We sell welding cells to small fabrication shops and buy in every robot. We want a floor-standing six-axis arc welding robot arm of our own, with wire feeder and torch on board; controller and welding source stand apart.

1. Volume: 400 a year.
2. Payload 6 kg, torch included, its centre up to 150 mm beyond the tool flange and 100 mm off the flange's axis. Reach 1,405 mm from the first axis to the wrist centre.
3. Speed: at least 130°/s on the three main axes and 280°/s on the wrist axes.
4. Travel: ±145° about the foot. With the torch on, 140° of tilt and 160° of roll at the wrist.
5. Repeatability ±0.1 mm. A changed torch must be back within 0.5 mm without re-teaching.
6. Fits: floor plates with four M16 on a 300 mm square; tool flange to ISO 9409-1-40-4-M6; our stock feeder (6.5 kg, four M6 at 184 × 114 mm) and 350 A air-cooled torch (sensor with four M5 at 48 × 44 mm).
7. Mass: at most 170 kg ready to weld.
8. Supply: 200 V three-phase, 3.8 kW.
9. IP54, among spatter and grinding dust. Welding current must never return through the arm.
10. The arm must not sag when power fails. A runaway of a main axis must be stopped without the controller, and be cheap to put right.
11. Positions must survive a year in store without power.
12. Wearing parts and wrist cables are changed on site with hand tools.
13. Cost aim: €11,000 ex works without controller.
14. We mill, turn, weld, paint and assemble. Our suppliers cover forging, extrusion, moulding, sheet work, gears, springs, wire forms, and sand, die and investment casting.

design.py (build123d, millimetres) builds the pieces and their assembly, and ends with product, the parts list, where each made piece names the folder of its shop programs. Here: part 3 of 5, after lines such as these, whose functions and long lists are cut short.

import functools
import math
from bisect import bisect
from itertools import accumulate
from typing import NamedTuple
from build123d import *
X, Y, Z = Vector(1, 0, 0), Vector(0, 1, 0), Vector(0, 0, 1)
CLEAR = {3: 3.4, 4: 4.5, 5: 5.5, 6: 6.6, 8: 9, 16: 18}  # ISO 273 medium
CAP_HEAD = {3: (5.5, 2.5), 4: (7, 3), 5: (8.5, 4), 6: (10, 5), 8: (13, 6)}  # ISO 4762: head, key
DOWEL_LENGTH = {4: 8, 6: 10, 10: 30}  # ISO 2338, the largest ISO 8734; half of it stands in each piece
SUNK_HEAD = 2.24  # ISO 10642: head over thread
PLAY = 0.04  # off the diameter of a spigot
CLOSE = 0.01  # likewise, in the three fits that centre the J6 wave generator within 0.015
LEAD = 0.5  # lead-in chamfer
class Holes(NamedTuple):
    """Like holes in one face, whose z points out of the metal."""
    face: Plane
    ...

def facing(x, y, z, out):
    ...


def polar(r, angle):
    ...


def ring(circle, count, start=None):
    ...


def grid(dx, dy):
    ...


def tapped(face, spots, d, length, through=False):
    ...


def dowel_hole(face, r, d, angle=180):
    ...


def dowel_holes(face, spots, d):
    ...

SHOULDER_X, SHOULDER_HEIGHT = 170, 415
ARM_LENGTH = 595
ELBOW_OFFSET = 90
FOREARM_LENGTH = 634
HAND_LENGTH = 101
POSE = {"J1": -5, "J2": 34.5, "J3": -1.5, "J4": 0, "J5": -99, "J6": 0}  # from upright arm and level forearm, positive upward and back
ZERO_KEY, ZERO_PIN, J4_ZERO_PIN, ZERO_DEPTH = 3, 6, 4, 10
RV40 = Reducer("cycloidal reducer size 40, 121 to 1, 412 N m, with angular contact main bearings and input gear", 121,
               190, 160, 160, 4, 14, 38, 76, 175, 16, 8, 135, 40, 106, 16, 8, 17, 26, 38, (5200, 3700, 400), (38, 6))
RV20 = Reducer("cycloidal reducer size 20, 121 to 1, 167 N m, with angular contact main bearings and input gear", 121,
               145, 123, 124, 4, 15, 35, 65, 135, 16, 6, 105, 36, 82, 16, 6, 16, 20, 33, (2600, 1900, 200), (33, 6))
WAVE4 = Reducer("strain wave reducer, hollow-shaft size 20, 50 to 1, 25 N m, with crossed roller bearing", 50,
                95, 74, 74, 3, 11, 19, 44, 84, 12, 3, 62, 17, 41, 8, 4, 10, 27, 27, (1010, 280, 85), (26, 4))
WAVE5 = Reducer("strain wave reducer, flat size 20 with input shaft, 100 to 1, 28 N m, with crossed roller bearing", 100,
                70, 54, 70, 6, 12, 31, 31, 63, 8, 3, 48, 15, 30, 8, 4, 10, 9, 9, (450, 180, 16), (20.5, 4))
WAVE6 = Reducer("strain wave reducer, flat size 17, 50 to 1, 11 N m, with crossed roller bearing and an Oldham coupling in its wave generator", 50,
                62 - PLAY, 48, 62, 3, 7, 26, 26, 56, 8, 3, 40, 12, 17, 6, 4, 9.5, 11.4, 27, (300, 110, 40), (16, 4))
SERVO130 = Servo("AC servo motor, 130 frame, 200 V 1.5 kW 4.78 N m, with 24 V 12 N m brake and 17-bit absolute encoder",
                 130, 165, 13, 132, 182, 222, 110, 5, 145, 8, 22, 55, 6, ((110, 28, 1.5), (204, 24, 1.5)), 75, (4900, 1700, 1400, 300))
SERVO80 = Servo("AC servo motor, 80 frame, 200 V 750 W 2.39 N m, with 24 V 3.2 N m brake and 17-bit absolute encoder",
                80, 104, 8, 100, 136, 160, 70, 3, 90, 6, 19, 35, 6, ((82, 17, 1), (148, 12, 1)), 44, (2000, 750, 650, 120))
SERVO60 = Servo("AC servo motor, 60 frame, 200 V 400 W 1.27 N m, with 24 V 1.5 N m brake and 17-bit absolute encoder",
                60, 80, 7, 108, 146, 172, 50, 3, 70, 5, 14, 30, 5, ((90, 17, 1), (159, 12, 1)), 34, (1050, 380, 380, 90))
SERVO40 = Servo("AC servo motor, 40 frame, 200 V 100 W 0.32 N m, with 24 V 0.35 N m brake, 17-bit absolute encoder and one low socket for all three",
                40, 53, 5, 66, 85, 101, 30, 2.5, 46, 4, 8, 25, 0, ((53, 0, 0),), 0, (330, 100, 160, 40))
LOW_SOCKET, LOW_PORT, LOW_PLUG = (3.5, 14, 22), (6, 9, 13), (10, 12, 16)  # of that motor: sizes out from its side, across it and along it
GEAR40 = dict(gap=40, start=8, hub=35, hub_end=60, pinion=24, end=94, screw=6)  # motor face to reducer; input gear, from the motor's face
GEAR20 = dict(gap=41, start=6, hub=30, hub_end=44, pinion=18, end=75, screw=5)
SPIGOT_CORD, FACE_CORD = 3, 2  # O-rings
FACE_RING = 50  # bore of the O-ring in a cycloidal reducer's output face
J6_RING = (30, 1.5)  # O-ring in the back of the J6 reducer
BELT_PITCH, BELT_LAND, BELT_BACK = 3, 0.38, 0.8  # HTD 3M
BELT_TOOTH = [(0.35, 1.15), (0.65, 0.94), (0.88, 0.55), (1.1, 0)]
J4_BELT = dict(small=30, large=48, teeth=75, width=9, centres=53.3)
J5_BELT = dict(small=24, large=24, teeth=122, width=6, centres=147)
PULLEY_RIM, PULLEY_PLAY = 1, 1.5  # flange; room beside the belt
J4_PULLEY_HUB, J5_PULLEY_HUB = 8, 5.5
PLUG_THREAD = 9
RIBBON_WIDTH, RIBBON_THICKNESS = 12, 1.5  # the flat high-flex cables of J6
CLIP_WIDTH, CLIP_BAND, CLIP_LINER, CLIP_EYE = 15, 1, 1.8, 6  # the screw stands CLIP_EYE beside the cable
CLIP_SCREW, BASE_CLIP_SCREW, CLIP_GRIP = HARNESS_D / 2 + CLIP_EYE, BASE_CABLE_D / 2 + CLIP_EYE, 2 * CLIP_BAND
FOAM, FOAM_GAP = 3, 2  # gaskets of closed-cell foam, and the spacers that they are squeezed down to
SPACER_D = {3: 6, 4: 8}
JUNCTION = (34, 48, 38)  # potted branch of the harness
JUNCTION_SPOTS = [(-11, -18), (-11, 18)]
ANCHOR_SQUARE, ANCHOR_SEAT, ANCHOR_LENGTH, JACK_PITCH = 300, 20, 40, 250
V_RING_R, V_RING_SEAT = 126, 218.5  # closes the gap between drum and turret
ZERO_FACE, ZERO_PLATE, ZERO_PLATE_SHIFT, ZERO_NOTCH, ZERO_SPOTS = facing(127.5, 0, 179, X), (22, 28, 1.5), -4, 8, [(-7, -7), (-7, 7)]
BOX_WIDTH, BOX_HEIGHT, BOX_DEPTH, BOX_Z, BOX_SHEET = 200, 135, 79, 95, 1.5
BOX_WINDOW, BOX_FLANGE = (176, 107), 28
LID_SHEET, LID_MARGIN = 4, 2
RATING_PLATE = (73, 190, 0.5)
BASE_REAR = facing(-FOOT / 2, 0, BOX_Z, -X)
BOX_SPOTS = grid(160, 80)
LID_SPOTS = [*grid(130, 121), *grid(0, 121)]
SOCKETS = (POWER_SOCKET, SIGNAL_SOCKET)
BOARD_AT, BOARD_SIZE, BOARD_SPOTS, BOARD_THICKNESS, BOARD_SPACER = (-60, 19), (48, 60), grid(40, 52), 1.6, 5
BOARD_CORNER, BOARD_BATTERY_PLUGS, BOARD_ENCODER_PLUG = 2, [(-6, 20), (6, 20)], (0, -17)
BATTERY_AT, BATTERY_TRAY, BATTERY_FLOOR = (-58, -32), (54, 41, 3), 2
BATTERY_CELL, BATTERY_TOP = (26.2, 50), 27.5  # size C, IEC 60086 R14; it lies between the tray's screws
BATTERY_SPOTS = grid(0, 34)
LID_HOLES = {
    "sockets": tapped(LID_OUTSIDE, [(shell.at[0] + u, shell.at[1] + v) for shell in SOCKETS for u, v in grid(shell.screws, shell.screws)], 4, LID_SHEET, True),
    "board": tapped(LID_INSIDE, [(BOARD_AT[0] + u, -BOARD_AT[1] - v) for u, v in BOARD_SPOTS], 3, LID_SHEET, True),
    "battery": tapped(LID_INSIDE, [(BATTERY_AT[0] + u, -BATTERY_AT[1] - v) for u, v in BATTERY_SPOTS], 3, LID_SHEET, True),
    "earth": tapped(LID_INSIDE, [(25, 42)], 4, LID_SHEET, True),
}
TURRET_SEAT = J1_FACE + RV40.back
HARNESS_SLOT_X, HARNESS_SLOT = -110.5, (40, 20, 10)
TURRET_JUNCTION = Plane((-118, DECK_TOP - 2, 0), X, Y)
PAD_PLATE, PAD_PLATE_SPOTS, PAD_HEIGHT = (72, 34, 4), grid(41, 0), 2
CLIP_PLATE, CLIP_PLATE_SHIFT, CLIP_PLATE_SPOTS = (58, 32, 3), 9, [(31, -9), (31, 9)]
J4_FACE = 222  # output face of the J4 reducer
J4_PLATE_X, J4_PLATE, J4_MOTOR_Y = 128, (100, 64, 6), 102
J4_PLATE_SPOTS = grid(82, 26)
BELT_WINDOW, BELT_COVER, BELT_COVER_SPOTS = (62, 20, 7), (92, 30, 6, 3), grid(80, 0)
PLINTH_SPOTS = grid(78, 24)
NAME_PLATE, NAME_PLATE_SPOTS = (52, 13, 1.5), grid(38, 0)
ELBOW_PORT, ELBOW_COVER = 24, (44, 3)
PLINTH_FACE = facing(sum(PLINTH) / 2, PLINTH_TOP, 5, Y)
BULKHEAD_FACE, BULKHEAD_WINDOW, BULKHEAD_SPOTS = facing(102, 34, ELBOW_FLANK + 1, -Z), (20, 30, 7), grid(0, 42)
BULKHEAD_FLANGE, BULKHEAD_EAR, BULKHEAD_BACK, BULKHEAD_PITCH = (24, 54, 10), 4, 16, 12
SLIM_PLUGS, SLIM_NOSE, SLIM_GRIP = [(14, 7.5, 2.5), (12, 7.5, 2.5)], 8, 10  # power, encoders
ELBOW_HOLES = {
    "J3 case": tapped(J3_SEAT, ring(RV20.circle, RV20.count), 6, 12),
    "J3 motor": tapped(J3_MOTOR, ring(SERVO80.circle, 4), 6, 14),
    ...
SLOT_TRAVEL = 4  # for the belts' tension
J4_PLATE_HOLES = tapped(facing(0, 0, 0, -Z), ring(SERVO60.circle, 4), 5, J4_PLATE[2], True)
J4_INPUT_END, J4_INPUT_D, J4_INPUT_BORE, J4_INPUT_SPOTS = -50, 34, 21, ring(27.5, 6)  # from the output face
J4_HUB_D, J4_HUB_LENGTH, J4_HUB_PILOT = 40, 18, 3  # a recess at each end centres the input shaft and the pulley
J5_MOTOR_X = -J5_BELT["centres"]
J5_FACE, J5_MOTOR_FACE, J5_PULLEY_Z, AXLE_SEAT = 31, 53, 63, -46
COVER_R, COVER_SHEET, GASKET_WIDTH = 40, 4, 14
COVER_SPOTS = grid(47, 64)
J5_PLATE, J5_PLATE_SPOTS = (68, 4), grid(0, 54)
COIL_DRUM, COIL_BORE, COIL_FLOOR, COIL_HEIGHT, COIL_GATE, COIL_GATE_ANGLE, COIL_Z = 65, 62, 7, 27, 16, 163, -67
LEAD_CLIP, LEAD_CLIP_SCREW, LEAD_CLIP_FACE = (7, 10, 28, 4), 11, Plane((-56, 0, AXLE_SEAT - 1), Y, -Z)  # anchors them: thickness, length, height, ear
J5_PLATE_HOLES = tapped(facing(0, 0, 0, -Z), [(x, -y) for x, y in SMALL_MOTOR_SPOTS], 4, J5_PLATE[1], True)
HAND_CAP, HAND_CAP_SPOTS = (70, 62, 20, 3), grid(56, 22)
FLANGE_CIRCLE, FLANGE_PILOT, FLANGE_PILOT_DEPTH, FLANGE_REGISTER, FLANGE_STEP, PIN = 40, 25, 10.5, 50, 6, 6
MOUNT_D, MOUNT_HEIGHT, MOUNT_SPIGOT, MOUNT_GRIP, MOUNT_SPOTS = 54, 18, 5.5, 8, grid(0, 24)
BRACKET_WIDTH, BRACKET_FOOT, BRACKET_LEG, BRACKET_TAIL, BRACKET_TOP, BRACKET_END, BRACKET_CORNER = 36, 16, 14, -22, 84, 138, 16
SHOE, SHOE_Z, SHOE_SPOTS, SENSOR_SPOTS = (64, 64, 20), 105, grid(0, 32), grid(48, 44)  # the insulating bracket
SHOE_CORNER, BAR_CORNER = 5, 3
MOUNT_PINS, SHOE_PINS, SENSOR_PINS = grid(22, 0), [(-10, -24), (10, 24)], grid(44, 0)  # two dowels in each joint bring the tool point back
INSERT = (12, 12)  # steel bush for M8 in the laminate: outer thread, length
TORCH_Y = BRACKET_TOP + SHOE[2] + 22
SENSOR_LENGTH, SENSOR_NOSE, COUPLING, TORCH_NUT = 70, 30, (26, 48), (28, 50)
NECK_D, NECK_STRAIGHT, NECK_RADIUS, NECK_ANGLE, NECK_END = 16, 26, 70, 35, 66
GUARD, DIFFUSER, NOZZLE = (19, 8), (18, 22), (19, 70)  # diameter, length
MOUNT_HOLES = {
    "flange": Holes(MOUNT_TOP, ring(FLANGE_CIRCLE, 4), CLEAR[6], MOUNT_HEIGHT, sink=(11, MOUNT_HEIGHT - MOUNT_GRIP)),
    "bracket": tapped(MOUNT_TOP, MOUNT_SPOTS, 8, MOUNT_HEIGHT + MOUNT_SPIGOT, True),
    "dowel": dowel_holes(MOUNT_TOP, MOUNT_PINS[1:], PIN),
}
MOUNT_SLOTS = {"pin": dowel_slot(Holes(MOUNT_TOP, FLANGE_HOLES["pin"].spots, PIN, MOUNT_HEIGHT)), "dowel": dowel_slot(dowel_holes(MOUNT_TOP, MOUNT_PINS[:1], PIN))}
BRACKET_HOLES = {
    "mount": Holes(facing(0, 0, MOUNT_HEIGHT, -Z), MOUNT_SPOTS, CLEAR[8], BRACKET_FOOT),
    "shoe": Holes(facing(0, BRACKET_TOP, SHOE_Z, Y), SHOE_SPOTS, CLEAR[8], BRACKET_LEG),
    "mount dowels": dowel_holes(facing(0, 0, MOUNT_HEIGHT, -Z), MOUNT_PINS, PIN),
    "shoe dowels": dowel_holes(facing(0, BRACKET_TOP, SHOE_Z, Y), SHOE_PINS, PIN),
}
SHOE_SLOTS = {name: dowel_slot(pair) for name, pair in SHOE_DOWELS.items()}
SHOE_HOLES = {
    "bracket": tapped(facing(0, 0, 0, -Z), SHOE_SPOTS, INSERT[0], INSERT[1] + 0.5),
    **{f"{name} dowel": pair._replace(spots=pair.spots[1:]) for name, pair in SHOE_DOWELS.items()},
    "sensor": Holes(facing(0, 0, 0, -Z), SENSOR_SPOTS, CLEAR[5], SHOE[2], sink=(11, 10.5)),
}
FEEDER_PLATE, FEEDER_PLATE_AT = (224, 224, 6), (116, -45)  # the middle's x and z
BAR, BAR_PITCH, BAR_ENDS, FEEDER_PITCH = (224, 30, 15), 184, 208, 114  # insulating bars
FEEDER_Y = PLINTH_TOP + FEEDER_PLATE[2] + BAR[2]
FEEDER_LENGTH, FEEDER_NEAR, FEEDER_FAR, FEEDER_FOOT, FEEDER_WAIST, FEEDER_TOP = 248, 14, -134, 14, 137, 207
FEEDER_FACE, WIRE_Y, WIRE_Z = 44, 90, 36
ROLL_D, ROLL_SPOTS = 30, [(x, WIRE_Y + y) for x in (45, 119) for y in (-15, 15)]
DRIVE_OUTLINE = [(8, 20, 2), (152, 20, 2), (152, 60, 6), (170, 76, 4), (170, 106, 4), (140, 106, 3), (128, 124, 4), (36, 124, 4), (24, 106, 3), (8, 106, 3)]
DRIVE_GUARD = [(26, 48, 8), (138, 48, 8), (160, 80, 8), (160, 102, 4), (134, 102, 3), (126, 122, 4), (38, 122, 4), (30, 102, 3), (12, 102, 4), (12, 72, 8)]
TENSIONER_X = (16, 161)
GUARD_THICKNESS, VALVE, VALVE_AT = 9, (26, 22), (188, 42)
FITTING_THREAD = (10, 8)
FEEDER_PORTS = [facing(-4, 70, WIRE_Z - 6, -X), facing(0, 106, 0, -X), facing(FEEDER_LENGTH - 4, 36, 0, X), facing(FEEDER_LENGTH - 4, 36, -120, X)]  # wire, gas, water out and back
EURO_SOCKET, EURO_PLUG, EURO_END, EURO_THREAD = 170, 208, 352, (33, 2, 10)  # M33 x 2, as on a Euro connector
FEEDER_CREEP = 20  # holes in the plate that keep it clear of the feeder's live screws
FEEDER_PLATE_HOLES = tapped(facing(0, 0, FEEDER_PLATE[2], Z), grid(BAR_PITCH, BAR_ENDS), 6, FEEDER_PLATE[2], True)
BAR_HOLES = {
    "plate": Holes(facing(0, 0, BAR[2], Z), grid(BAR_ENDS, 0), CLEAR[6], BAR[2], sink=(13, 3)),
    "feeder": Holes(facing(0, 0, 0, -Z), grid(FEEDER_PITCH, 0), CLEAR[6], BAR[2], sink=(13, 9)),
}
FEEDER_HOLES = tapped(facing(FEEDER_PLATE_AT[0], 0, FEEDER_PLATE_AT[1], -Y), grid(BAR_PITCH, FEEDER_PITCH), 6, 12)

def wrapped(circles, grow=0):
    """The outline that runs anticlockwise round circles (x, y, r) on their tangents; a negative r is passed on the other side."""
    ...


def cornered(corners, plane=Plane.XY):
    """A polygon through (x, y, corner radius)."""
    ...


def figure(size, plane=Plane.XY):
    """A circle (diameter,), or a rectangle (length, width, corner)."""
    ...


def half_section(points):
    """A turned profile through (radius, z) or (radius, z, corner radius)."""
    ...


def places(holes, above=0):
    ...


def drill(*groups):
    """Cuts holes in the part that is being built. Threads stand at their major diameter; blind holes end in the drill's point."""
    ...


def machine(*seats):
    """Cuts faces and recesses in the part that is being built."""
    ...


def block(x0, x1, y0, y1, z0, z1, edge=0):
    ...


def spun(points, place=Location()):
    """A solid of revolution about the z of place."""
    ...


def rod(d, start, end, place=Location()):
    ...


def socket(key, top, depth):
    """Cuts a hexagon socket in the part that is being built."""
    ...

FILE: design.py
def make_torch_mount():
    r, spigot = MOUNT_D / 2, (FLANGE_PILOT - PLAY) / 2
    with BuildPart() as mount:
        revolve(half_section([(0, -MOUNT_SPIGOT), (spigot - LEAD, -MOUNT_SPIGOT), (spigot, LEAD - MOUNT_SPIGOT), (spigot, 0), (r - LEAD, 0), (r, LEAD), (r, MOUNT_HEIGHT - LEAD), (r - LEAD, MOUNT_HEIGHT), (0, MOUNT_HEIGHT)]), Axis.Z)
        drill(*MOUNT_HOLES.values())
        machine(*MOUNT_SLOTS.values())
    return mount.part


BRACKET_OUTLINE = [  # y, z, corner
    (BRACKET_TAIL, MOUNT_HEIGHT, 2), (BRACKET_TOP, MOUNT_HEIGHT, BRACKET_CORNER + BRACKET_FOOT), (BRACKET_TOP, BRACKET_END, 2), (BRACKET_TOP - BRACKET_LEG, BRACKET_END, 2),
    (BRACKET_TOP - BRACKET_LEG, MOUNT_HEIGHT + BRACKET_FOOT, BRACKET_CORNER), (BRACKET_TAIL, MOUNT_HEIGHT + BRACKET_FOOT, 2)]


def make_torch_bracket():
    with BuildPart() as bracket:
        extrude(cornered(BRACKET_OUTLINE, Plane.YZ), BRACKET_WIDTH / 2, both=True)
        drill(*BRACKET_HOLES.values())
    return bracket.part


def make_torch_insulator():
    with BuildPart() as shoe:
        extrude(figure((*SHOE[:2], SHOE_CORNER)), SHOE[2])
        drill(*SHOE_HOLES.values())
        machine(*SHOE_SLOTS.values())
    return shoe.part


def make_feeder_insulator():
    with BuildPart() as bar:
        extrude(figure((*BAR[:2], BAR_CORNER)), BAR[2])
        drill(*BAR_HOLES.values())
    return bar.part


# ---------------------------------------------------------------- Sheet pieces
# The box's seams, and the flat covers that have no gasket, are closed with liquid sealant
def plate(outline, thickness, *groups):
    with BuildPart() as sheet:
        extrude(outline, thickness)
        drill(*groups)
    return sheet.part


def plain(thickness, spots, d):
    return Holes(Plane.XY.offset(thickness), spots, d, thickness)

def countersunk(thickness, spots, d):
    return Holes(Plane.XY.offset(thickness), spots, CLEAR[d], thickness, sink=(SUNK_HEAD * d,))


def slotted(outline, pilot, spots, d, along):
    with BuildSketch() as face:
        add(outline)
        Circle(pilot / 2 + 0.15, mode=Mode.SUBTRACT)
        with Locations(*spots):
            SlotCenterToCenter(SLOT_TRAVEL, CLEAR[d], rotation=along, mode=Mode.SUBTRACT)
    return face.sketch


PAD_PLATE_HOLES = plain(PAD_PLATE[2], PAD_PLATE_SPOTS, CLEAR[6])
COVER_HOLES = countersunk(COVER_SHEET, COVER_SPOTS, 3)
CAP_HOLES = countersunk(HAND_CAP[3], HAND_CAP_SPOTS, 3)
CLINCH_HOLE = 5.4  # M4


def make_pad_plate():
    return plate(figure((*PAD_PLATE[:2], PAD_PLATE[1])), PAD_PLATE[2], PAD_PLATE_HOLES)


def make_name_plate():
    return plate(figure((*NAME_PLATE[:2], 3)), NAME_PLATE[2], plain(NAME_PLATE[2], NAME_PLATE_SPOTS, CLEAR[3]))


def make_zero_plate():
    width, height, thick = ZERO_PLATE
    with BuildSketch() as outline:
        with Locations((ZERO_PLATE_SHIFT, 0)):
            RectangleRounded(width, height, 2)
        with Locations((0, height / 2)):
            RectangleRounded(ZERO_KEY, 2 * ZERO_NOTCH, 0.5, mode=Mode.SUBTRACT)
    return plate(outline.sketch, thick, plain(thick, ZERO_SPOTS, CLEAR[4]))


def make_rating_plate():
    return plate(figure((*RATING_PLATE[:2], 3)), RATING_PLATE[2])


def make_clip_plate():
    thick = CLIP_PLATE[2]
    return plate(figure((*CLIP_PLATE[:2], 9), Plane((CLIP_PLATE_SHIFT, 0, 0))), thick, plain(thick, [(CLIP_SCREW, 0)], CLEAR[6]), plain(thick, CLIP_PLATE_SPOTS, CLEAR[4]))


def make_elbow_cover():
    return plate(figure(ELBOW_COVER[:1]), ELBOW_COVER[1], plain(ELBOW_COVER[1], ELBOW_HOLES["port"].spots, CLEAR[4]))


def make_belt_cover():
    return plate(figure(BELT_COVER[:3]), BELT_COVER[3], plain(BELT_COVER[3], BELT_COVER_SPOTS, CLEAR[4]))


def make_j4_motor_plate():
    return plate(slotted(figure((*J4_PLATE[:2], 6)), SERVO60.pilot, J4_PLATE_SPOTS, 5, 90), J4_PLATE[2], J4_PLATE_HOLES)


def make_j5_motor_plate():
    return plate(slotted(figure(J5_PLATE[:1]), SERVO40.pilot, J5_PLATE_SPOTS, 4, 0), J5_PLATE[1], J5_PLATE_HOLES)


def oval(r):
    return figure((2 * r - J5_MOTOR_X, 2 * r, r))


def make_wrist_cover():
    return plate(oval(COVER_R), COVER_SHEET, COVER_HOLES)


def make_wrist_gasket():
    with BuildSketch() as outline:
        add(oval(COVER_R))
        add(oval(COVER_R - GASKET_WIDTH), mode=Mode.SUBTRACT)
    return plate(outline.sketch, FOAM, plain(FOAM, COVER_SPOTS, SPACER_D[3]))


def make_lid_gasket():
    with BuildSketch() as outline:
        RectangleRounded(BOX_WIDTH, BOX_HEIGHT, 3)
        RectangleRounded(*BOX_WINDOW, 6, mode=Mode.SUBTRACT)
    return plate(outline.sketch, FOAM, plain(FOAM, LID_SPOTS, SPACER_D[4]))


def make_hand_cap():
    return plate(figure(HAND_CAP[:3]), HAND_CAP[3], CAP_HOLES)


PLINTH_ON_PLATE = [(PLINTH_FACE.origin.X - FEEDER_PLATE_AT[0] + u, FEEDER_PLATE_AT[1] - PLINTH_FACE.origin.Z + v) for u, v in PLINTH_SPOTS]


def make_feeder_plate():
    thick = FEEDER_PLATE[2]
    return plate(figure((*FEEDER_PLATE[:2], 6)), thick, plain(thick, PLINTH_ON_PLATE, CLEAR[6]), plain(thick, grid(BAR_PITCH, FEEDER_PITCH), FEEDER_CREEP), FEEDER_PLATE_HOLES)


def make_box_lid():
    outline = figure((BOX_WIDTH + 2 * LID_MARGIN, BOX_HEIGHT + 2 * LID_MARGIN, 3))
    return plate(outline, LID_SHEET, plain(LID_SHEET, LID_SPOTS, CLEAR[4]), *(plain(LID_SHEET, [shell.at], shell.d + 1) for shell in SOCKETS), *LID_HOLES.values())


BOX_BEND, BOX_RELIEF, BOX_GAP = BOX_SHEET, 1, 0.2
BOX_NUT_HOLES = Holes(Plane.XY.offset(BOX_DEPTH), LID_SPOTS, CLINCH_HOLE, BOX_SHEET)


def make_connector_box():
    """A pan folded from its window frame, with two flanges turned in for the base; z = 0 lies on the base."""
    t, r = BOX_SHEET, BOX_BEND + BOX_SHEET
    w, h = BOX_WIDTH / 2, BOX_HEIGHT / 2
    side = [(w - r - 1, BOX_DEPTH, 0), (w, BOX_DEPTH, r), (w, 0, r), (w - BOX_FLANGE, 0, 0), (w - BOX_FLANGE, t, 0), (w - t, t, BOX_BEND), (w - t, BOX_DEPTH - t, BOX_BEND), (w - r - 1, BOX_DEPTH - t, 0)]
    top = [(h - r - 1, BOX_DEPTH, 0), (h, BOX_DEPTH, r), (h, BOX_GAP, 0), (h - t, BOX_GAP, 0), (h - t, BOX_DEPTH - t, BOX_BEND), (h - r - 1, BOX_DEPTH - t, 0)]
    with BuildPart() as box:
        extrude(cornered(side, Plane.XZ), h - t - BOX_GAP, both=True)
        add([block(0, w, y, y + r, BOX_DEPTH - r, BOX_DEPTH) for y in (h - r - BOX_RELIEF, BOX_RELIEF - h)], mode=Mode.SUBTRACT)
        mirror(about=Plane.YZ)
        extrude(cornered(top, Plane.YZ), w - r - BOX_RELIEF, both=True)
        add(block(-w, w, h - t, h, BOX_GAP, BOX_DEPTH - r))
        add(block(r + BOX_RELIEF - w, w - r - BOX_RELIEF, 0, h - r - BOX_RELIEF, BOX_DEPTH - t, BOX_DEPTH))
        mirror(about=Plane.XZ)
        extrude(figure((*BOX_WINDOW, 6), Plane.XY.offset(BOX_DEPTH)), -t, mode=Mode.SUBTRACT)
        drill(BOX_NUT_HOLES, plain(t, BOX_SPOTS, CLEAR[5]))
    return box.part


def make_battery_board():
    return plate(figure((*BOARD_SIZE, BOARD_CORNER)), BOARD_THICKNESS, plain(BOARD_THICKNESS, BOARD_SPOTS, 3.2))


# ---------------------------------------------------------------- Bought units: reducers (z = 0 is the output face)
def case_holes(unit):
    return Holes(Plane.XY.offset(-unit.front), ring(unit.circle, unit.count), CLEAR[unit.screw], unit.back - unit.front)


def output_holes(unit):
    return Holes(Plane.XY, ring(unit.out_circle, unit.out_count), unit.out_screw, unit.out_thread, unit.out_thread)


def spigot_groove(unit):
    """The O-ring's middle: its z, and the groove's radius."""
    return -unit.back - 10, unit.spigot / 2 - 0.8 * SPIGOT_CORD


@functools.cache
def make_reducer_case(unit):
    neck, spigot, cavity = (unit.neck - PLAY) / 2, (unit.spigot - PLAY) / 2, unit.out / 2 + 0.3
    tail = [(spigot, -unit.back), (spigot, 1 - unit.length), (spigot - 1, -unit.length)] if unit.length > unit.back else []
    with BuildPart() as case:
        revolve(half_section([(cavity, -unit.nose), (neck - LEAD, -unit.nose), (neck, -unit.nose - LEAD), (neck, -unit.front), (unit.flange / 2, -unit.front), (unit.flange / 2, -unit.back), *tail,
                              (unit.room / 2, -unit.length), (unit.room / 2, -unit.out_length - 0.3), (cavity, -unit.out_length - 0.3)]), Axis.Z)
        if unit in (RV40, RV20):
            z, r = spigot_groove(unit)
            revolve(half_section([(r, z - 2), (r + 5, z - 2), (r + 5, z + 2), (r, z + 2)]), Axis.Z, mode=Mode.SUBTRACT)
        if unit is WAVE6:
            r, floor = J6_RING[0] / 2 - 0.2, 0.8 * J6_RING[1] - unit.length
            revolve(half_section([(r, floor - 2), (r + 2.1, floor - 2), (r + 2.1, floor), (r, floor)]), Axis.Z, mode=Mode.SUBTRACT)
        drill(case_holes(unit))
    return case.part


@functools.cache
def make_reducer_output(unit):
    r = (unit.out - PLAY) / 2
    with BuildPart() as output:
        revolve(half_section([(unit.bore / 2, 0), (r - LEAD, 0), (r, -LEAD), (r, -unit.out_length), (unit.bore / 2, -unit.out_length)]), Axis.Z)
        if unit in (RV40, RV20):
            r = FACE_RING / 2 - 0.3
            revolve(half_section([(r, 1), (r, -0.8 * FACE_CORD), (r + 2.7, -0.8 * FACE_CORD), (r + 2.7, 1)]), Axis.Z, mode=Mode.SUBTRACT)
        if unit in (WAVE5, WAVE6):
            add(rod(unit.bore + 1, -3, 0))
        with Locations(*places(output_holes(unit), -unit.out_thread / 2)):
            Cylinder(unit.out_screw / 2, unit.out_thread, mode=Mode.SUBTRACT)
        drill(dowel_hole(Plane.XY, *unit.dowel))
    return output.part


def make_input_gear(servo, gear):
    """Keyed to the motor's shaft, and drawn from the motor's face; its teeth lie inside the reducer."""
    hub, pinion, bore, hole = gear["hub"] / 2, gear["pinion"] / 2, servo.shaft / 2 + 0.01, CLEAR[gear["screw"]] / 2
    with BuildPart() as part:
        revolve(half_section([(bore, gear["start"]), (hub, gear["start"]), (hub, gear["hub_end"] - 2), (hub - 1, gear["hub_end"]), (pinion, gear["hub_end"]), (pinion, gear["end"] - 1), (pinion - 1, gear["end"]),
                              (hole, gear["end"]), (hole, servo.shaft_length), (bore, servo.shaft_length)]), Axis.Z)
        add(block(0, bore + 2.8, -servo.key / 2 - 0.01, servo.key / 2 + 0.01, 0, servo.shaft_length - 2), mode=Mode.SUBTRACT)
    return part.part


J4_INPUT_HOLES = Holes(facing(0, 0, J4_INPUT_END, -Z), J4_INPUT_SPOTS, 3, 5.5, 5.5)


def make_j4_input():
    r, end = WAVE4.bore / 2 - 0.4, (J4_INPUT_D - PLAY) / 2
    with BuildPart() as shaft:
        revolve(half_section([(J4_INPUT_BORE / 2, -1), (r, -1), (r, -WAVE4.length - 0.3), (end, -WAVE4.length - 0.3), (end, J4_INPUT_END), (J4_INPUT_BORE / 2, J4_INPUT_END)]), Axis.Z)
        with Locations(*places(J4_INPUT_HOLES, -J4_INPUT_HOLES.depth / 2)):
            Cylinder(1.5, J4_INPUT_HOLES.depth, mode=Mode.SUBTRACT)
    return shaft.part


SHAFT_FLAT = 0.5


def make_j5_input():
    """Drawn along the motor's shaft, from the output face."""
    r, end = SERVO40.shaft / 2, J5_MOTOR_FACE + SERVO40.shaft_length - J5_FACE
    with BuildPart() as shaft:
        revolve(half_section([(0, 4), (r + 0.3, 4), (r + 0.3, WAVE5.length), (r, WAVE5.length), (r, end - LEAD), (r - LEAD, end), (0, end)]), Axis.Z)
        add(block(r - SHAFT_FLAT, 10, -5, 5, WAVE5.length + 1, end), mode=Mode.SUBTRACT)
    return shaft.part


GENERATOR = (9, 21.5, 13)  # from, to, and its two set screws, from the motor's face
GENERATOR_HUB, GENERATOR_CAP = 16, (10.8, 2)  # an end screw draws the cap on to the shaft's end, which sets the depth in the gear


def make_wave_generator():
    r, hub, bore, cap, hole = WAVE6.room / 2 - 0.5, GENERATOR_HUB / 2, (SERVO40.shaft + CLOSE) / 2, GENERATOR_CAP[0] / 2, CLEAR[3] / 2
    (start, end, screws), seat = GENERATOR, SERVO40.shaft_length
    with BuildPart() as cam:
        revolve(half_section([(bore, start), (hub, start), (hub, screws + 3), (r, screws + 3), (r, end), (cap, end), (cap, seat + GENERATOR_CAP[1]), (hole, seat + GENERATOR_CAP[1]), (hole, seat), (bore, seat)]), Axis.Z)
        add([rod(3, 0, hub + 1, facing(0, 0, screws, way).location) for way in (X, Y)], mode=Mode.SUBTRACT)
    return cam.part


# ---------------------------------------------------------------- Servo motors (z = 0 is the flange's face, the sockets look along +x)
def motor_outline(servo, notched):
    with BuildSketch() as outline:
        Rectangle(servo.frame, servo.frame)
        Circle(servo.corners / 2, mode=Mode.INTERSECT)
        if notched:
            notch = CAP_HEAD[servo.screw][0] + 1.5
            with PolarLocations(servo.circle / 2 + notch, 4, start_angle=45):
                SlotOverall(3 * notch, notch, mode=Mode.SUBTRACT)
    return outline.sketch


def motor_socket(servo, k):
    """The foot of a socket's thread."""
    return facing(servo.socket_foot or servo.frame / 2, 0, -servo.sockets[k][0], X)


def add_socket(servo, k):
    d, foot = servo.sockets[k][1], motor_socket(servo, k)
    if servo.socket_foot:
        extrude(figure((d + 8, d + 8, 3), foot), servo.frame / 4 - servo.socket_foot + 4)
        add(rod(d, 0, PLUG_THREAD, foot.location))
    else:
        extrude(figure((*LOW_SOCKET[1:], 2), foot), LOW_SOCKET[0])
        extrude(plug_outline(LOW_PORT, 0.1).moved(Pos(foot.offset(LOW_SOCKET[0]).origin)), LOW_PORT[0], dir=-X, mode=Mode.SUBTRACT)


@functools.cache
def make_stator(servo):
    core, neck, pilot = servo.frame / 4 + 0.5, servo.shaft / 2 + 1.3, (servo.pilot - (CLOSE if servo is SERVO40 else PLAY)) / 2
    with BuildPart() as stator:
        extrude(motor_outline(servo, False), -servo.flange)
        extrude(motor_outline(servo, True), -servo.stator)
        revolve(half_section([(0, 0), (pilot, 0), (pilot, servo.pilot_height - LEAD), (pilot - LEAD, servo.pilot_height), (0, servo.pilot_height)]), Axis.Z)
        add_socket(servo, 0)
        revolve(half_section([(0, 10), (neck, 10), (neck, -2 * servo.flange), (core, -2 * servo.flange), (core, servo.flange - servo.stator), (neck, servo.flange - servo.stator), (neck, -servo.stator), (0, -servo.stator)]), Axis.Z, mode=Mode.SUBTRACT)
        drill(Holes(Plane.XY, ring(servo.circle, 4), CLEAR[servo.screw], servo.flange - 1))
    return stator.part


END_SCREWS = {SERVO130: GEAR40["screw"], SERVO80: GEAR20["screw"], SERVO40: 3}


def shaft_thread(servo):
    d = END_SCREWS[servo]
    return Holes(Plane.XY.offset(servo.shaft_length), [(0, 0)], d, 2.5 * d, 2.5 * d)


@functools.cache
def make_rotor(servo):
    r, core, disc = servo.shaft / 2, servo.frame / 4, -(servo.stator + servo.brake) / 2
    with BuildPart() as rotor:
        revolve(half_section([(0, servo.shaft_length), (r - LEAD, servo.shaft_length), (r, servo.shaft_length - LEAD), (r, servo.pilot_height), (r + 1, servo.pilot_height), (r + 1, -2 * servo.flange - 0.3),
                              (core, -2 * servo.flange - 0.3), (core, servo.flange - servo.stator + 0.3), (r + 1, servo.flange - servo.stator + 0.3), (r + 1, disc + 2), (core, disc + 2), (core, disc - 2),
                              (r + 1, disc - 2), (r + 1, -servo.brake - 6), (0, -servo.brake - 6)]), Axis.Z)
        if servo.key:  # DIN 6885
            add(block(0, r + 0.4 * servo.key, -servo.key / 2, servo.key / 2, servo.pilot_height + 7, servo.shaft_length - 3))
        else:
            add(block(r - SHAFT_FLAT, 10, -5, 5, servo.pilot_height + 4, servo.shaft_length), mode=Mode.SUBTRACT)
        if servo in END_SCREWS:
            thread = shaft_thread(servo)
            add(rod(thread.d, -thread.depth, 1, thread.face.location), mode=Mode.SUBTRACT)
    return rotor.part


@functools.cache
def make_brake(servo):
    disc = -(servo.stator + servo.brake) / 2
    with BuildPart() as brake:
        extrude(motor_outline(servo, True).moved(Pos(0, 0, -servo.stator)), servo.stator - servo.brake)
        add([rod(servo.shaft + 2.6, -servo.brake, 0), rod(servo.frame / 2 + 1, disc - 2.2, disc + 2.2)], mode=Mode.SUBTRACT)
    return brake.part


def encoder_radius(servo):
    return (servo.circle - CAP_HEAD[servo.screw][0]) / 2 - (12 if servo is SERVO130 else 8 if servo.socket_foot else 1)


@functools.cache
def make_encoder(servo):
    r = encoder_radius(servo)
    with BuildPart() as encoder:
        revolve(half_section([(0, -servo.brake), (r, -servo.brake), (r, -servo.length, r / 8), (0, -servo.length)]), Axis.Z)
        if servo.socket_foot:
            add_socket(servo, 1)
        add(rod(servo.shaft + 3, -servo.brake - 7, 0), mode=Mode.SUBTRACT)
    return encoder.part


def make_angle_plug(thread, d, reach, tail):
    """Its nut starts at z = 0, and the cable leaves along +x."""
    r = d / 2
    with BuildPart() as plug:
        revolve(half_section([(thread / 2, 0.5), (thread / 2 + 3, 0.5), (thread / 2 + 3, 0.3 * reach + 5), (r, 0.3 * reach + 7), (r, 0.55 * reach), (r + 2, 0.56 * reach), (r + 2, 0.72 * reach), (r, 0.73 * reach),
                              (r, reach + r, 0.6 * r), (0, reach + r), (0, PLUG_THREAD), (thread / 2, PLUG_THREAD)]), Axis.Z)
        add(spun([(0, 0), (r - 1, 0), (r - 1, 0.35 * tail), (r + 3, 0.38 * tail), (r + 3, 0.55 * tail), (r - 1, 0.58 * tail), (0.6 * r, tail), (0, tail)], facing(0, 0, reach, X).location))
    return plug.part


# The wrist's two cables each end in a socket with two ports, one for J5 and one for J6; the power ports are the larger. Length, width and height of a port
POWER_PORT, ENCODER_PORT, PORT_WALL, PORT_PITCH, PORT_BACK, PLUG_GRIP = (9, 9, 8), (9, 7, 6), 1, 10, 8, 7


def make_wrist_socket(port):
    """The plugs come from +x."""
    length, width, height = port
    with BuildPart() as housing:
        extrude(figure((PORT_PITCH + height + 2 * PORT_WALL, width + 2 * PORT_WALL, 1.5), Plane.ZY), length + PORT_BACK, dir=-X)
        for z in (-PORT_PITCH / 2, PORT_PITCH / 2):
            extrude(plug_outline(port, 0.1).moved(Pos(0, 0, z)), length, dir=-X, mode=Mode.SUBTRACT)
    return housing.part


def plug_outline(port, play=0):
    """One corner is rounded off, as a key."""
    y, z = port[1] / 2 + play, port[2] / 2 + play
    return cornered([(-y, -z, 0), (y, -z, 0), (y, z, 3), (-y, z, 0)], Plane.YZ)


def make_wrist_plug(port):
    with BuildPart() as plug:
        extrude(plug_outline(port).moved(Pos(-port[0], 0)), port[0] + PLUG_GRIP, dir=X)
    return plug.part


def make_low_plug():
    """It is put on once the motor is in its casting, and its leads leave along +x."""
    with BuildPart() as plug:
        extrude(plug_outline(LOW_PORT), LOW_PORT[0], dir=-X)
        extrude(figure((*LOW_PLUG[1:], 4), Plane.YZ), LOW_PLUG[0], dir=X)
    return plug.part


BULKHEAD_PORTS = [Plane((0, side * BULKHEAD_PITCH / 2, -BULKHEAD_EAR), X, -Z) for side in (1, -1)]


def slim_outline(size, play=0, plane=Plane.XY):
    """A groove beside the middle is its key."""
    length, width, corner = size
    with BuildSketch(plane) as outline:
        RectangleRounded(length + 2 * play, width + 2 * play, corner + play)
        with Locations((length / 2 - corner - 1.5, width / 2)):
            Circle(1 - play, mode=Mode.SUBTRACT)
    return outline.sketch


def make_bulkhead():
    """Its flange lies on z = 0, and the plugs come from below."""
    with BuildPart() as bulkhead:
        extrude(figure(BULKHEAD_FLANGE), BULKHEAD_EAR)
        extrude(figure(tuple(size - 1 for size in BULKHEAD_WINDOW), Plane.XY.offset(-BULKHEAD_EAR)), BULKHEAD_EAR + BULKHEAD_BACK)
        for size, port in zip(SLIM_PLUGS, BULKHEAD_PORTS):
            extrude(slim_outline(size, 0.1, port), SLIM_NOSE, dir=Z, mode=Mode.SUBTRACT)
        drill(plain(BULKHEAD_EAR, BULKHEAD_SPOTS, CLEAR[4]))
    return bulkhead.part


def make_slim_plug(size):
    with BuildPart() as plug:
        extrude(slim_outline(size, 0, Plane.XY.offset(-SLIM_NOSE)), SLIM_NOSE + SLIM_GRIP)
    return plug.part


# ---------------------------------------------------------------- Belts and pulleys, HTD 3M
def pitch_radius(teeth):
    return teeth * BELT_PITCH / (2 * math.pi)


def belt_lean(belt):
    return math.asin((pitch_radius(belt["small"]) - pitch_radius(belt["large"])) / belt["centres"])


def belt_point(belt, s, h):
    """The point s along the loop, clockwise from the top of the motor's pulley, and h outside the pitch line."""
    r1, r2, a, c = pitch_radius(belt["small"]), pitch_radius(belt["large"]), belt_lean(belt), belt["centres"]
    run, wrap = c * math.cos(a), r2 * (math.pi - 2 * a)
    if s < run:
        return (r1 + h) * math.sin(a) + s * math.cos(a), (r1 + h) * math.cos(a) - s * math.sin(a)
    if s < run + wrap:
        return Vector(c, 0) + Vector(polar(r2 + h, math.degrees(math.pi / 2 - a - (s - run) / r2)))
    if (s := s - run - wrap) < run:
        return c + (r2 + h) * math.sin(a) - s * math.cos(a), -(r2 + h) * math.cos(a) - s * math.sin(a)
    return polar(r1 + h, math.degrees(a - math.pi / 2 - (s - run) / r1))


def belt_phases(belt):
    """How far each pulley is turned so that its grooves take the belt's teeth."""
    a = belt_lean(belt)
    top, run = 90 - math.degrees(a), belt["centres"] * math.cos(a)
    return (top + 180 / belt["small"]) % (360 / belt["small"]), (top + (run / BELT_PITCH - 0.5) * 360 / belt["large"]) % (360 / belt["large"])


def make_belt(belt):
    half = [(u, -BELT_LAND - depth) for u, depth in BELT_TOOTH]
    tooth = [(-u, h) for u, h in half[::-1]] + half
    with BuildPart() as loop:
        extrude(wrapped([(0, 0, pitch_radius(belt["small"])), (belt["centres"], 0, pitch_radius(belt["large"]))], BELT_BACK), belt["width"] / 2, both=True)
        with BuildSketch():
            Polygon(*[belt_point(belt, (k + 0.5) * BELT_PITCH + u, h) for k in range(belt["teeth"]) for u, h in tooth], align=None)
        extrude(amount=belt["width"], both=True, mode=Mode.SUBTRACT)
    return loop.part


def pulley_middle(belt, hub):
    return hub + PULLEY_RIM + (belt["width"] + PULLEY_PLAY) / 2


def toothed_wheel(belt, teeth, hub, bore, flanges):
    """One flange stands on the hub's side; a belt slides on over an end that has none."""
    r, face = pitch_radius(teeth) - BELT_LAND, belt["width"] + PULLEY_PLAY
    with BuildPart() as wheel:
        with BuildSketch(Plane.XY.offset(hub)):
            Circle(r)
            with PolarLocations(r, teeth):
                SlotOverall(2.6, 2, mode=Mode.SUBTRACT)
        extrude(amount=face + 2 * PULLEY_RIM)
        for z in (hub, hub + PULLEY_RIM + face)[:flanges]:
            add(rod(2 * r + 4, z, z + PULLEY_RIM))
        if hub:
            add(rod(bore + 10, 0, hub))
        add(rod(bore + 0.02, -1, 40), mode=Mode.SUBTRACT)
    return wheel.part


def make_j4_motor_pulley():
    with BuildPart() as pulley:
        add(toothed_wheel(J4_BELT, J4_BELT["small"], J4_PULLEY_HUB, SERVO60.shaft, 1))
        add(block(0, SERVO60.shaft / 2 + 2.3, -SERVO60.key / 2 - 0.01, SERVO60.key / 2 + 0.01, -1, 40), mode=Mode.SUBTRACT)
        add(rod(4, 0, 15, facing(0, 0, J4_PULLEY_HUB / 2, -X).location), mode=Mode.SUBTRACT)
    return pulley.part


def make_j4_reducer_pulley():
    with BuildPart() as pulley:
        add(toothed_wheel(J4_BELT, J4_BELT["large"], 0, J4_INPUT_BORE, 1))
        add(make_ring(J4_INPUT_BORE + 0.02, J4_INPUT_D - PLAY, J4_HUB_PILOT).moved(Pos(0, 0, -J4_HUB_PILOT)))
        drill(plain(2 * pulley_middle(J4_BELT, 0), J4_INPUT_SPOTS, CLEAR[3])._replace(depth=2 * pulley_middle(J4_BELT, 0) + J4_HUB_PILOT))
    return pulley.part


def make_j5_pulley(flanges):
    with BuildPart() as pulley:
        add(toothed_wheel(J5_BELT, J5_BELT["small"], J5_PULLEY_HUB, SERVO40.shaft, flanges))
        add(rod(3, 0, 15, facing(0, 0, J5_PULLEY_HUB / 2, X).location), mode=Mode.SUBTRACT)
    return pulley.part


# ---------------------------------------------------------------- Standard parts
WASHERS = {4: (4.3, 9, 0.8), 5: (5.3, 10, 1), 6: (6.4, 12, 1.6), 16: (17, 30, 3)}  # ISO 7089


@functools.cache
def make_screw(name):
    kind, size = name.split()
    d, length = map(int, size[1:].split("x"))
    r, tip = d / 2, [(0, -length), (0.4 * d, -length), (d / 2, 0.1 * d - length)]
    with BuildPart() as screw:
        if kind == "ISO4762":
            head, key = CAP_HEAD[d]
            revolve(half_section([*tip, (r, 0), (head / 2, 0), (head / 2, 0.9 * d), (0.45 * head, d), (0, d)]), Axis.Z)
            socket(key, d, 0.55 * d)
        elif kind == "ISO7380":
            revolve(half_section([*tip, (r, 0), (0.9 * d, 0), (0.9 * d, 0.1 * d), (0.7 * d, 0.38 * d), (0.4 * d, 0.55 * d), (0, 0.55 * d)]), Axis.Z)
            socket(CAP_HEAD[d][1] * 0.8, 0.55 * d, 0.35 * d)
        elif kind == "ISO10642":
            revolve(half_section([*tip, (r, r - SUNK_HEAD * r), (SUNK_HEAD * r, 0), (0, 0)]), Axis.Z)
            socket(CAP_HEAD[d][1] * 0.8, 0, 0.4 * d)
        elif kind == "ISO4017":
            with BuildSketch():
                RegularPolygon(0.75 * d, 6, major_radius=False)
            extrude(amount=0.625 * d)
            revolve(half_section([(0, 0), (0.88 * d, 0), (0.88 * d, 0.55 * d), (0.74 * d, 0.625 * d), (0, 0.625 * d)]), Axis.Z, mode=Mode.INTERSECT)
            revolve(half_section([*tip, (r, 0), (0, 0)]), Axis.Z)
        else:
            revolve(half_section([*tip, (r, 0), (0, 0)]), Axis.Z)
            socket(r, 0, 0.4 * length)
    return screw.part


def make_ring(bore, outside, height):
    with BuildPart() as part:
        revolve(half_section([(bore / 2, 0), (outside / 2, 0), (outside / 2, height), (bore / 2, height)]), Axis.Z)
    return part.part


def make_o_ring(bore, cord):
    with BuildPart() as part:
        Torus((bore + cord) / 2, cord / 2)
    return part.part


def make_shaft_seal(shaft, outside, width):
    r, out, k = shaft / 2, outside / 2, width / 7
    with BuildPart() as seal:
        revolve(half_section([(out - 0.5 * k, 0), (out, 0.7 * k), (out, width), (out - 2 * k, width), (out - 2 * k, 2 * k), (r + 2.2 * k, 2 * k), (r + 2.2 * k, 6.6 * k), (r + 1.5 * k, 6.6 * k),
                              (r, 5 * k), (r + 1.2 * k, 2 * k), (r + 1.4 * k, 0)]), Axis.Z)
    return seal.part


def make_v_ring():
    """Type VL, as fitted: free, its bore is 225 and its height 10.5, so it is stretched on to its seat and its lip is bent down by the turret."""
    r, top = V_RING_R, TURRET_SEAT - V_RING_SEAT
    with BuildPart() as seal:
        revolve(half_section([(r, 0), (r + 6.5, 0), (r + 6.5, 3.5), (r + 2, 5), (r + 6.5, top - 0.9), (r + 6, top + 0.2), (r, 6)]), Axis.Z)
    return seal.part


def make_grease_nipple():
    with BuildPart() as nipple:
        revolve(half_section([(1.25, -5.5), (3, -5.5), (3, 3), (2.3, 4), (2.3, 6), (3.25, 7.5), (3.25, 8.5), (2, 10.5), (0, 10.5), (0, 0), (1.25, 0)]), Axis.Z)
        with BuildSketch():
            RegularPolygon(3.5, 6, major_radius=False)
        extrude(amount=3)
    return nipple.part


def make_angled_nipple():
    """DIN 71412 B; the head leans toward +x."""
    with BuildPart() as nipple:
        with BuildSketch():
            RegularPolygon(4.5, 6, major_radius=False, rotation=30)
        extrude(amount=8)
        add([rod(6, -5.5, 0), spun([(0, 0), (3, 0), (3, 5), (2.45, 6.4), (2.45, 7.8), (3.25, 8.8), (3.25, 9.9), (1.6, 12.5), (0, 12.5)], Pos(0, 0, 4.5) * Rot(0, 45, 0))])
        add(rod(2.5, -5.5, 4.5), mode=Mode.SUBTRACT)
    return nipple.part


def make_insert():
    d, length = INSERT
    return make_ring(8, d, length)


def make_drain_plug():
    with BuildPart() as plug:
        revolve(half_section([(0, -8), (5, -8), (5, 0), (7, 0), (7, 3), (0, 3)]), Axis.Z)
        socket(5, 3, 5)
    return plug.part


THIN_NUT = (4, 7, 2)  # ISO 4035: thread, flats, height


def make_thin_nut():
    d, flats, height = THIN_NUT
    with BuildPart() as nut:
        with BuildSketch():
            RegularPolygon(flats / 2, 6, major_radius=False)
            Circle(d / 2, mode=Mode.SUBTRACT)
        extrude(amount=height)
    return nut.part


def make_clinch_nut():
    with BuildPart() as nut:
        revolve(half_section([(2, -0.9), (CLINCH_HOLE / 2, -0.9), (CLINCH_HOLE / 2, 0), (3.95, 0), (3.95, 2), (2, 2)]), Axis.Z)
    return nut.part


def make_pin(d):
    r, length, end = d / 2, DOWEL_LENGTH[d], 0.1 * d
    with BuildPart() as pin:
        revolve(half_section([(0, 0), (r - end, 0), (r, end), (r, length - end), (r - end, length), (0, length)]), Axis.Z)
    return pin.part


def clip_axis(d):
    return d / 2 + CLIP_LINER + CLIP_BAND


def make_clip(d):
    """The cable runs along y, and the screw is at +x."""
    axis, screw, half = facing(0, 0, clip_axis(d), Y).location, d / 2 + CLIP_EYE, CLIP_WIDTH / 2
    with BuildPart() as clip:
        add(rod(2 * clip_axis(d), -half, half, axis))
        extrude(cornered([(0.5, -half, 0), (screw + half, -half, 6), (screw + half, half, 6), (0.5, half, 0)]), CLIP_GRIP)
        add(rod(d + 2 * CLIP_LINER, -CLIP_WIDTH, CLIP_WIDTH, axis), mode=Mode.SUBTRACT)
        add(block(-1, 1, -CLIP_WIDTH, CLIP_WIDTH, -1, 0.05), mode=Mode.SUBTRACT)
        add([rod(6.4, -1, 3, Pos(screw, 0)), rod(10.6, CLIP_GRIP, 40, Pos(screw, 0))], mode=Mode.SUBTRACT)
    return clip.part


def make_clip_liner(d):
    r, seat, out, edge, rim = d / 2, d / 2 + CLIP_LINER, clip_axis(d) - 0.1, CLIP_WIDTH / 2, CLIP_WIDTH / 2 + 2.5
    with BuildPart() as liner:
        add(spun([(r, -rim), (out, -rim), (out, -edge), (seat, -edge), (seat, edge), (out, edge), (out, rim), (r, rim)], facing(0, 0, clip_axis(d), Y).location))
    return liner.part


def make_lead_clip():
    """It is moulded round the two flat cables, which run along y; the screw is at +x."""
    thick, length, height, ear = LEAD_CLIP
    end, middle = LEAD_CLIP_SCREW + length / 2, LEAD_CLIP_FACE.origin.Z - COIL_Z
    with BuildPart() as clip:
        extrude(figure((thick, length, 1.5)), height)
        extrude(cornered([(0, -length / 2, 0), (end, -length / 2, 4), (end, length / 2, 4), (0, length / 2, 0)]), ear, dir=Z)
        add(block(-RIBBON_THICKNESS, RIBBON_THICKNESS, -length, length, middle - RIBBON_WIDTH / 2, middle + RIBBON_WIDTH / 2), mode=Mode.SUBTRACT)
        drill(plain(ear, [(LEAD_CLIP_SCREW, 0)], CLEAR[4]))
    return clip.part


TIE_WIDTH, TIE_BAND, TIE_HEAD = 4.8, 1.2, (8, 5)


def make_tie(bundle):
    """A cable tie drawn round circles (x, y, r), its head at the top of the largest."""
    x, y, r = max(bundle, key=lambda circle: circle[2])
    with BuildPart() as tie:
        extrude(wrapped(bundle, TIE_BAND), TIE_WIDTH / 2, both=True)
        add(block(x - TIE_HEAD[0] / 2, x + TIE_HEAD[0] / 2, y + r, y + r + TIE_HEAD[1], -TIE_WIDTH / 2 - 1, TIE_WIDTH / 2 + 1))
        extrude(wrapped(bundle), TIE_WIDTH, both=True, mode=Mode.SUBTRACT)
    return tie.part


JUNCTION_EAR, BOOT_LENGTH = 6, 14


def make_junction():
    length, width, height = JUNCTION
    with BuildPart() as junction:
        extrude(figure((length, width + 0.5, 5)), JUNCTION_EAR)
        extrude(figure((length - 1, width - 21, 6)), height)
        fillet(junction.faces().sort_by(Axis.Z)[-1].edges(), 4)
        drill(plain(JUNCTION_EAR, JUNCTION_SPOTS, CLEAR[4]))
    return junction.part


def make_turret_junction():
    """Its boot lines the slot in the deck."""
    with BuildPart() as junction:
        add(make_junction())
        extrude(figure((HARNESS_SLOT[0] - 1, HARNESS_SLOT[1] - 1, HARNESS_SLOT[2]), Plane((HARNESS_SLOT_X - TURRET_JUNCTION.origin.X, 0, 0), Y, Z)), -BOOT_LENGTH)
    return junction.part

def make_harness_holder():
    """A finger on the turret's branch, to which the loose leads are tied."""
    root = 0.5 - JUNCTION[0] / 2
    with BuildPart() as holder:
        extrude(cornered([(root, 20, 0), (root, 34, 0), (root - 27, 34, 1), (root - 27, 23, 1), (root - 23, 23, 1), (root - 23, 30, 1), (root - 4, 30, 1), (root - 4, 20, 0)], Plane.XZ), 7, both=True)
    return holder.part


TERMINAL_HOLE, TERMINAL_PALM, TERMINAL_SHEET, TERMINAL_END = 4.3, 8, 1.6, 14
TERMINAL_TUBE, TERMINAL_BORE, TERMINAL_BARREL = 4.2, 2.6, 7
SPRING_WASHER = (4.3, 9, 0.5)  # DIN 137, pressed flat


def make_ring_terminal():
    """The wire leaves along +x."""
    half, r, barrel = TERMINAL_PALM / 2, TERMINAL_TUBE / 2, TERMINAL_END - TERMINAL_BARREL
    with BuildPart() as lug:
        with BuildSketch():
            Circle(half)
            with Locations((half / 2, 0)):
                Rectangle(half + 0.2, TERMINAL_PALM)
            Circle(TERMINAL_HOLE / 2, mode=Mode.SUBTRACT)
        extrude(amount=TERMINAL_SHEET)
        with BuildSketch(Plane.YZ.offset(half)):
            with Locations((0, TERMINAL_SHEET / 2)):
                RectangleRounded(TERMINAL_PALM, TERMINAL_SHEET, 0.2 * TERMINAL_SHEET)
        with BuildSketch(Plane.YZ.offset(barrel)):
            with Locations((0, r)):
                RectangleRounded(TERMINAL_TUBE, TERMINAL_TUBE, r - 0.02)
        loft()
        add(rod(TERMINAL_TUBE, barrel, TERMINAL_END, facing(0, 0, r, X).location))
        add(rod(TERMINAL_BORE, barrel, TERMINAL_END, facing(0, 0, r, X).location), mode=Mode.SUBTRACT)
        with Locations((barrel + 1.3, 0, TERMINAL_TUBE)):
            Cylinder(0.8, TERMINAL_TUBE, mode=Mode.SUBTRACT)  # to see that the wire is home
    return lug.part


GREASE_FITTING = (7, 2, 19)  # thread in the port, thread that stands proud, height


def make_grease_fitting():
    thread, proud, height = GREASE_FITTING
    with BuildPart() as fitting:
        with BuildSketch(Plane.XY.offset(proud)):
            RegularPolygon(6.5, 6, major_radius=False)
        extrude(amount=5)
        revolve(half_section([(0, -thread), (5, -thread), (5, proud), (5.9, proud), (5.9, height - 2.5), (5, height - 2.5), (5, height), (0, height)]), Axis.Z)
        add(rod(4.5, -thread, height), mode=Mode.SUBTRACT)
    return fitting.part


SOCKET_PLATE, SOCKET_OUT, SOCKET_IN = 3, 12, 24


def make_panel_socket(shell):
    r = shell.d / 2
    with BuildPart() as part:
        extrude(figure((shell.flange, shell.flange, 5)), SOCKET_PLATE)
        add(rod(shell.d, -SOCKET_IN, SOCKET_OUT))
        add(rod(shell.d - 5, SOCKET_PLATE, SOCKET_OUT), mode=Mode.SUBTRACT)
        add(block(r - 3, r - 1.2, -1.5, 1.5, SOCKET_PLATE, SOCKET_OUT), mode=Mode.SUBTRACT)  # keyway
        for circle, count, pin in shell.pins:
            with Locations(*[(x, y, SOCKET_PLATE + 3) for x, y in ring(circle, count)]):
                Cylinder(pin / 2, 6)
        drill(plain(SOCKET_PLATE, grid(shell.screws, shell.screws), CLEAR[4]))
    return part.part


def make_battery():
    d, length = BATTERY_CELL
    with BuildPart() as pack:
        extrude(figure(BATTERY_TRAY), BATTERY_FLOOR)
        add(rod(d, -length / 2, length / 2, facing(0, 0, BATTERY_TOP - d / 2, X).location))
        drill(plain(BATTERY_FLOOR, BATTERY_SPOTS, CLEAR[3]))
    return pack.part


def make_spacer(d, length):
    return make_ring(d + 0.2, SPACER_D[d], length)


# ---------------------------------------------------------------- Wire feeder
def make_feeder_base():
    with BuildPart() as base:
        add(block(6, 226, 0, FEEDER_FOOT, FEEDER_FAR, FEEDER_FACE))
        add(block(6, 205, FEEDER_FOOT, 112, FEEDER_NEAR, FEEDER_NEAR + 4))
        add(rod(VALVE[0], 0, VALVE[1], Pos(*VALVE_AT, FEEDER_NEAR + 4)))  # gas valve
        with Locations(*places(FEEDER_HOLES, -FEEDER_HOLES.thread / 2)):
            Cylinder(3, FEEDER_HOLES.thread, mode=Mode.SUBTRACT)
    return base.part


def make_feeder_case():
    with BuildPart() as case:
        add(block(0, FEEDER_LENGTH - 4, FEEDER_FOOT, FEEDER_WAIST, FEEDER_FAR, FEEDER_NEAR))
        add([block(205, 240, FEEDER_FOOT, 66, FEEDER_NEAR, FEEDER_FACE), block(-4, 6, FEEDER_FOOT, 84, FEEDER_NEAR, FEEDER_FACE)])
        add([rod(FITTING_THREAD[0], -FITTING_THREAD[1] - 1, 0, port.location) for port in FEEDER_PORTS], mode=Mode.SUBTRACT)
    return case.part


def make_feeder_hood():
    with BuildPart() as hood:
        add(block(-1, FEEDER_LENGTH, FEEDER_WAIST, FEEDER_TOP, FEEDER_FAR - 1, FEEDER_NEAR + 2))
        fillet(hood.edges().filter_by(Axis.X).group_by(Axis.Y)[-1], 4)
        add(block(0, 172, 112, FEEDER_WAIST, FEEDER_NEAR, FEEDER_NEAR + 2))
    return hood.part


def make_feeder_drive():
    with BuildPart() as drive:
        extrude(cornered(DRIVE_OUTLINE, Plane.XY.offset(FEEDER_NEAR + 4)), FEEDER_FACE - FEEDER_NEAR - 4, dir=Z)
        add(block(18, 142, 28, 46, FEEDER_NEAR, FEEDER_FACE + 1), mode=Mode.SUBTRACT)
        for x in TENSIONER_X:
            add(rod(11, 104, 132, facing(x, 0, WIRE_Z - 4, Y).location))
        add(rod(16, FEEDER_NEAR + 4, FEEDER_FACE - 6, Pos(82, 128)))
        add([feed_roll(height).moved(Pos(x, y, FEEDER_FACE)) for (x, y), height in zip(ROLL_SPOTS, (12, 4.8) * 2)])
    return drive.part


def make_feeder_guard():
    with BuildPart() as guard:
        extrude(cornered(DRIVE_GUARD, Plane.XY.offset(FEEDER_FACE)), GUARD_THICKNESS, dir=Z)
        fillet(guard.faces().sort_by(Axis.Z)[-1].edges(), 2)
        with Locations(*[(x, y, FEEDER_FACE + 2.5) for x, y in ROLL_SPOTS]):
            Cylinder(ROLL_D / 2 + 0.5, 5, mode=Mode.SUBTRACT)
        with Locations(*[(x, y, FEEDER_FACE) for x, y in ROLL_SPOTS[::2]]):
            Hole(7.5)
    return guard.part


def feed_roll(height):
    r = ROLL_D / 2 - 0.1
    with BuildPart() as roll:
        revolve(half_section([(0, 0), (r, 0), (r, 1.4), (r - 0.6, 2), (r, 2.6), (r, 4), (7, 4), (7, height, 0.4), (0, height)]), Axis.Z)
    return roll.part


def make_feeder_screw():
    """Only its head is drawn."""
    with BuildPart() as head:
        revolve(half_section([(0, 0), (4.5, 0), (4.5, 3, 2), (0, 3)]), Axis.Z)
        socket(3, 3, 2)
    return head.part


def make_feeder_stud():
    with BuildPart() as stud:
        add(rod(8, 0, 24))
        with BuildSketch(Plane.XY.offset(14)):
            RegularPolygon(6.5, 6, major_radius=False)
        extrude(amount=7)
    return stud.part


def make_tensioner():
    with BuildPart() as knob:
        revolve(half_section([(0, 0), (8, 0), (8, 20), (9.5, 22), (9.5, 52, 3), (0, 52)]), Axis.Z)
    return knob.part


def make_fitting(*steps, start=0):
    """A turned fitting from (diameter, length) steps along z."""
    ends = list(accumulate((length for _, length in steps), initial=start))
    with BuildPart() as fitting:
        revolve(half_section([(0, start), *[(d / 2, z) for (d, _), a, b in zip(steps, ends, ends[1:]) for z in (a, b)], (0, ends[-1])]), Axis.Z)
    return fitting.part


def make_coupling(*steps):
    return make_fitting(FITTING_THREAD, *steps, start=-FITTING_THREAD[1])


def make_hose_plug():
    d, _, length = EURO_THREAD
    with BuildPart() as plug:
        add(make_fitting((42, 36), (33, 8), (37, 8), (33, 32), (37, 8), (33, 32), (40, 14), (30, 6)))
        add(rod(d, 0, length), mode=Mode.SUBTRACT)
    return plug.part


def make_inlet_guide():
    d, length = FITTING_THREAD
    with BuildPart() as guide:
        revolve(half_section([(2, -length), (d / 2, -length), (d / 2, 0), (14, 0), (14, 14), (9.5, 48, 2), (2, 48)]), Axis.Z)
    return guide.part


# ---------------------------------------------------------------- Torch
SENSOR_HOLES = tapped(facing(0, BRACKET_TOP + SHOE[2], SHOE_Z, -Y), SENSOR_SPOTS, 5, 12)


def make_collision_sensor():
    foot, start, end = BRACKET_TOP + SHOE[2], SHOE_Z - SENSOR_LENGTH / 2, SHOE_Z + SENSOR_LENGTH / 2
    with BuildPart() as sensor:
        extrude(cornered([(-30, foot, 0), (30, foot, 0), (30, foot + 16, 4), (17, TORCH_Y + 22, 14), (-17, TORCH_Y + 22, 14), (-30, foot + 16, 4)], Plane.XY.offset(start)), SENSOR_LENGTH, dir=Z)
        add(spun([(0, end), (21, end), (21, end + 6), (19, end + 7), (19, end + 11), (13, end + SENSOR_NOSE), (0, end + SENSOR_NOSE)], Pos(0, TORCH_Y)))
        add(spun([(0, 0), (8, 0), (8, 28), (6.5, 28), (6.5, 36, 1.5), (0, 36)], facing(0, TORCH_Y, SHOE_Z + 17, Y).location))  # the screw that clamps the neck
        with Locations(*places(SENSOR_HOLES, -SENSOR_HOLES.thread / 2)):
            Cylinder(2.5, SENSOR_HOLES.thread, mode=Mode.SUBTRACT)
        drill(dowel_holes(SENSOR_HOLES.face, SENSOR_PINS, PIN))
    return sensor.part


def make_torch_nut():
    d, length = TORCH_NUT
    with BuildPart() as nut:
        revolve(half_section([(0, 0), (d / 2 - 3, 0), (d / 2 - 3, 14), (d / 2 - 1, 15), (d / 2 - 1, length - 2), (d / 2 - 3, length), (0, length)]), Axis.Z)
        with BuildSketch(Plane.XY.offset(18)):
            RegularPolygon(d / 2, 6, major_radius=False)
        extrude(amount=length - 24)
    return nut.part


NECK_BEND = Pos(0, -NECK_RADIUS, NECK_STRAIGHT) * Rot(NECK_ANGLE, 0, 0) * Pos(0, NECK_RADIUS, 0)
NECK_TIP = NECK_BEND * Pos(0, 0, NECK_END)


def make_torch_neck():
    with BuildPart() as neck:
        with BuildLine() as path:
            Line((0, 0, 0), (0, 0, NECK_STRAIGHT))
            TangentArc((0, 0, NECK_STRAIGHT), NECK_BEND.position, tangent=Z)
            Line(NECK_BEND.position, NECK_TIP.position)
        with BuildSketch():
            Circle(NECK_D / 2)
            Circle(2.5, mode=Mode.SUBTRACT)
        sweep(path=path.line)
    return neck.part


def make_nozzle():
    d, length = NOZZLE
    with BuildPart() as nozzle:
        revolve(half_section([(4, 0), (d / 2, 0), (d / 2, length - 14), (d / 2 - 2, length), (d / 2 - 3.2, length), (d / 2 - 1.5, length - 14), (d / 2 - 1.5, 4), (4, 4)]), Axis.Z)
    return nozzle.part


def make_contact_tip():
    length = NOZZLE[1] - 2
    with BuildPart() as tip:
        revolve(half_section([(0.6, 0), (4, 0), (4, length - 6), (2, length), (0.6, length)]), Axis.Z)
    return tip.part


# ---------------------------------------------------------------- Where things are
BASE = Pos(0, 0, ANCHOR_LENGTH - ANCHOR_SEAT - WASHERS[16][2])  # the anchor bolts go this far into the floor plate
TURRET = BASE * Rot(0, 0, POSE["J1"]) * Rot(90, 0, 0)
ARM = TURRET * Pos(SHOULDER_X, SHOULDER_HEIGHT) * Rot(0, 0, 90 + POSE["J2"])
ELBOW = ARM * Pos(ARM_LENGTH, 0) * Rot(0, 0, POSE["J3"] - 90)
WRIST = ELBOW * Pos(FOREARM_LENGTH, ELBOW_OFFSET)
HAND = WRIST * Rot(0, 0, POSE["J5"])
ALONG = Rot(0, 90, 0)  # turns z along a link
FLIP = Rot(180, 0, 0)
FOREARM = ELBOW * Pos(J4_FACE, ELBOW_OFFSET) * ALONG
FLANGE = HAND * Pos(HAND_LENGTH, 0) * ALONG
FEEDER = ELBOW * Pos(0, FEEDER_Y)
BOX = BASE * BASE_REAR.location
BOX_FRAME = BOX * Pos(0, 0, BOX_DEPTH)
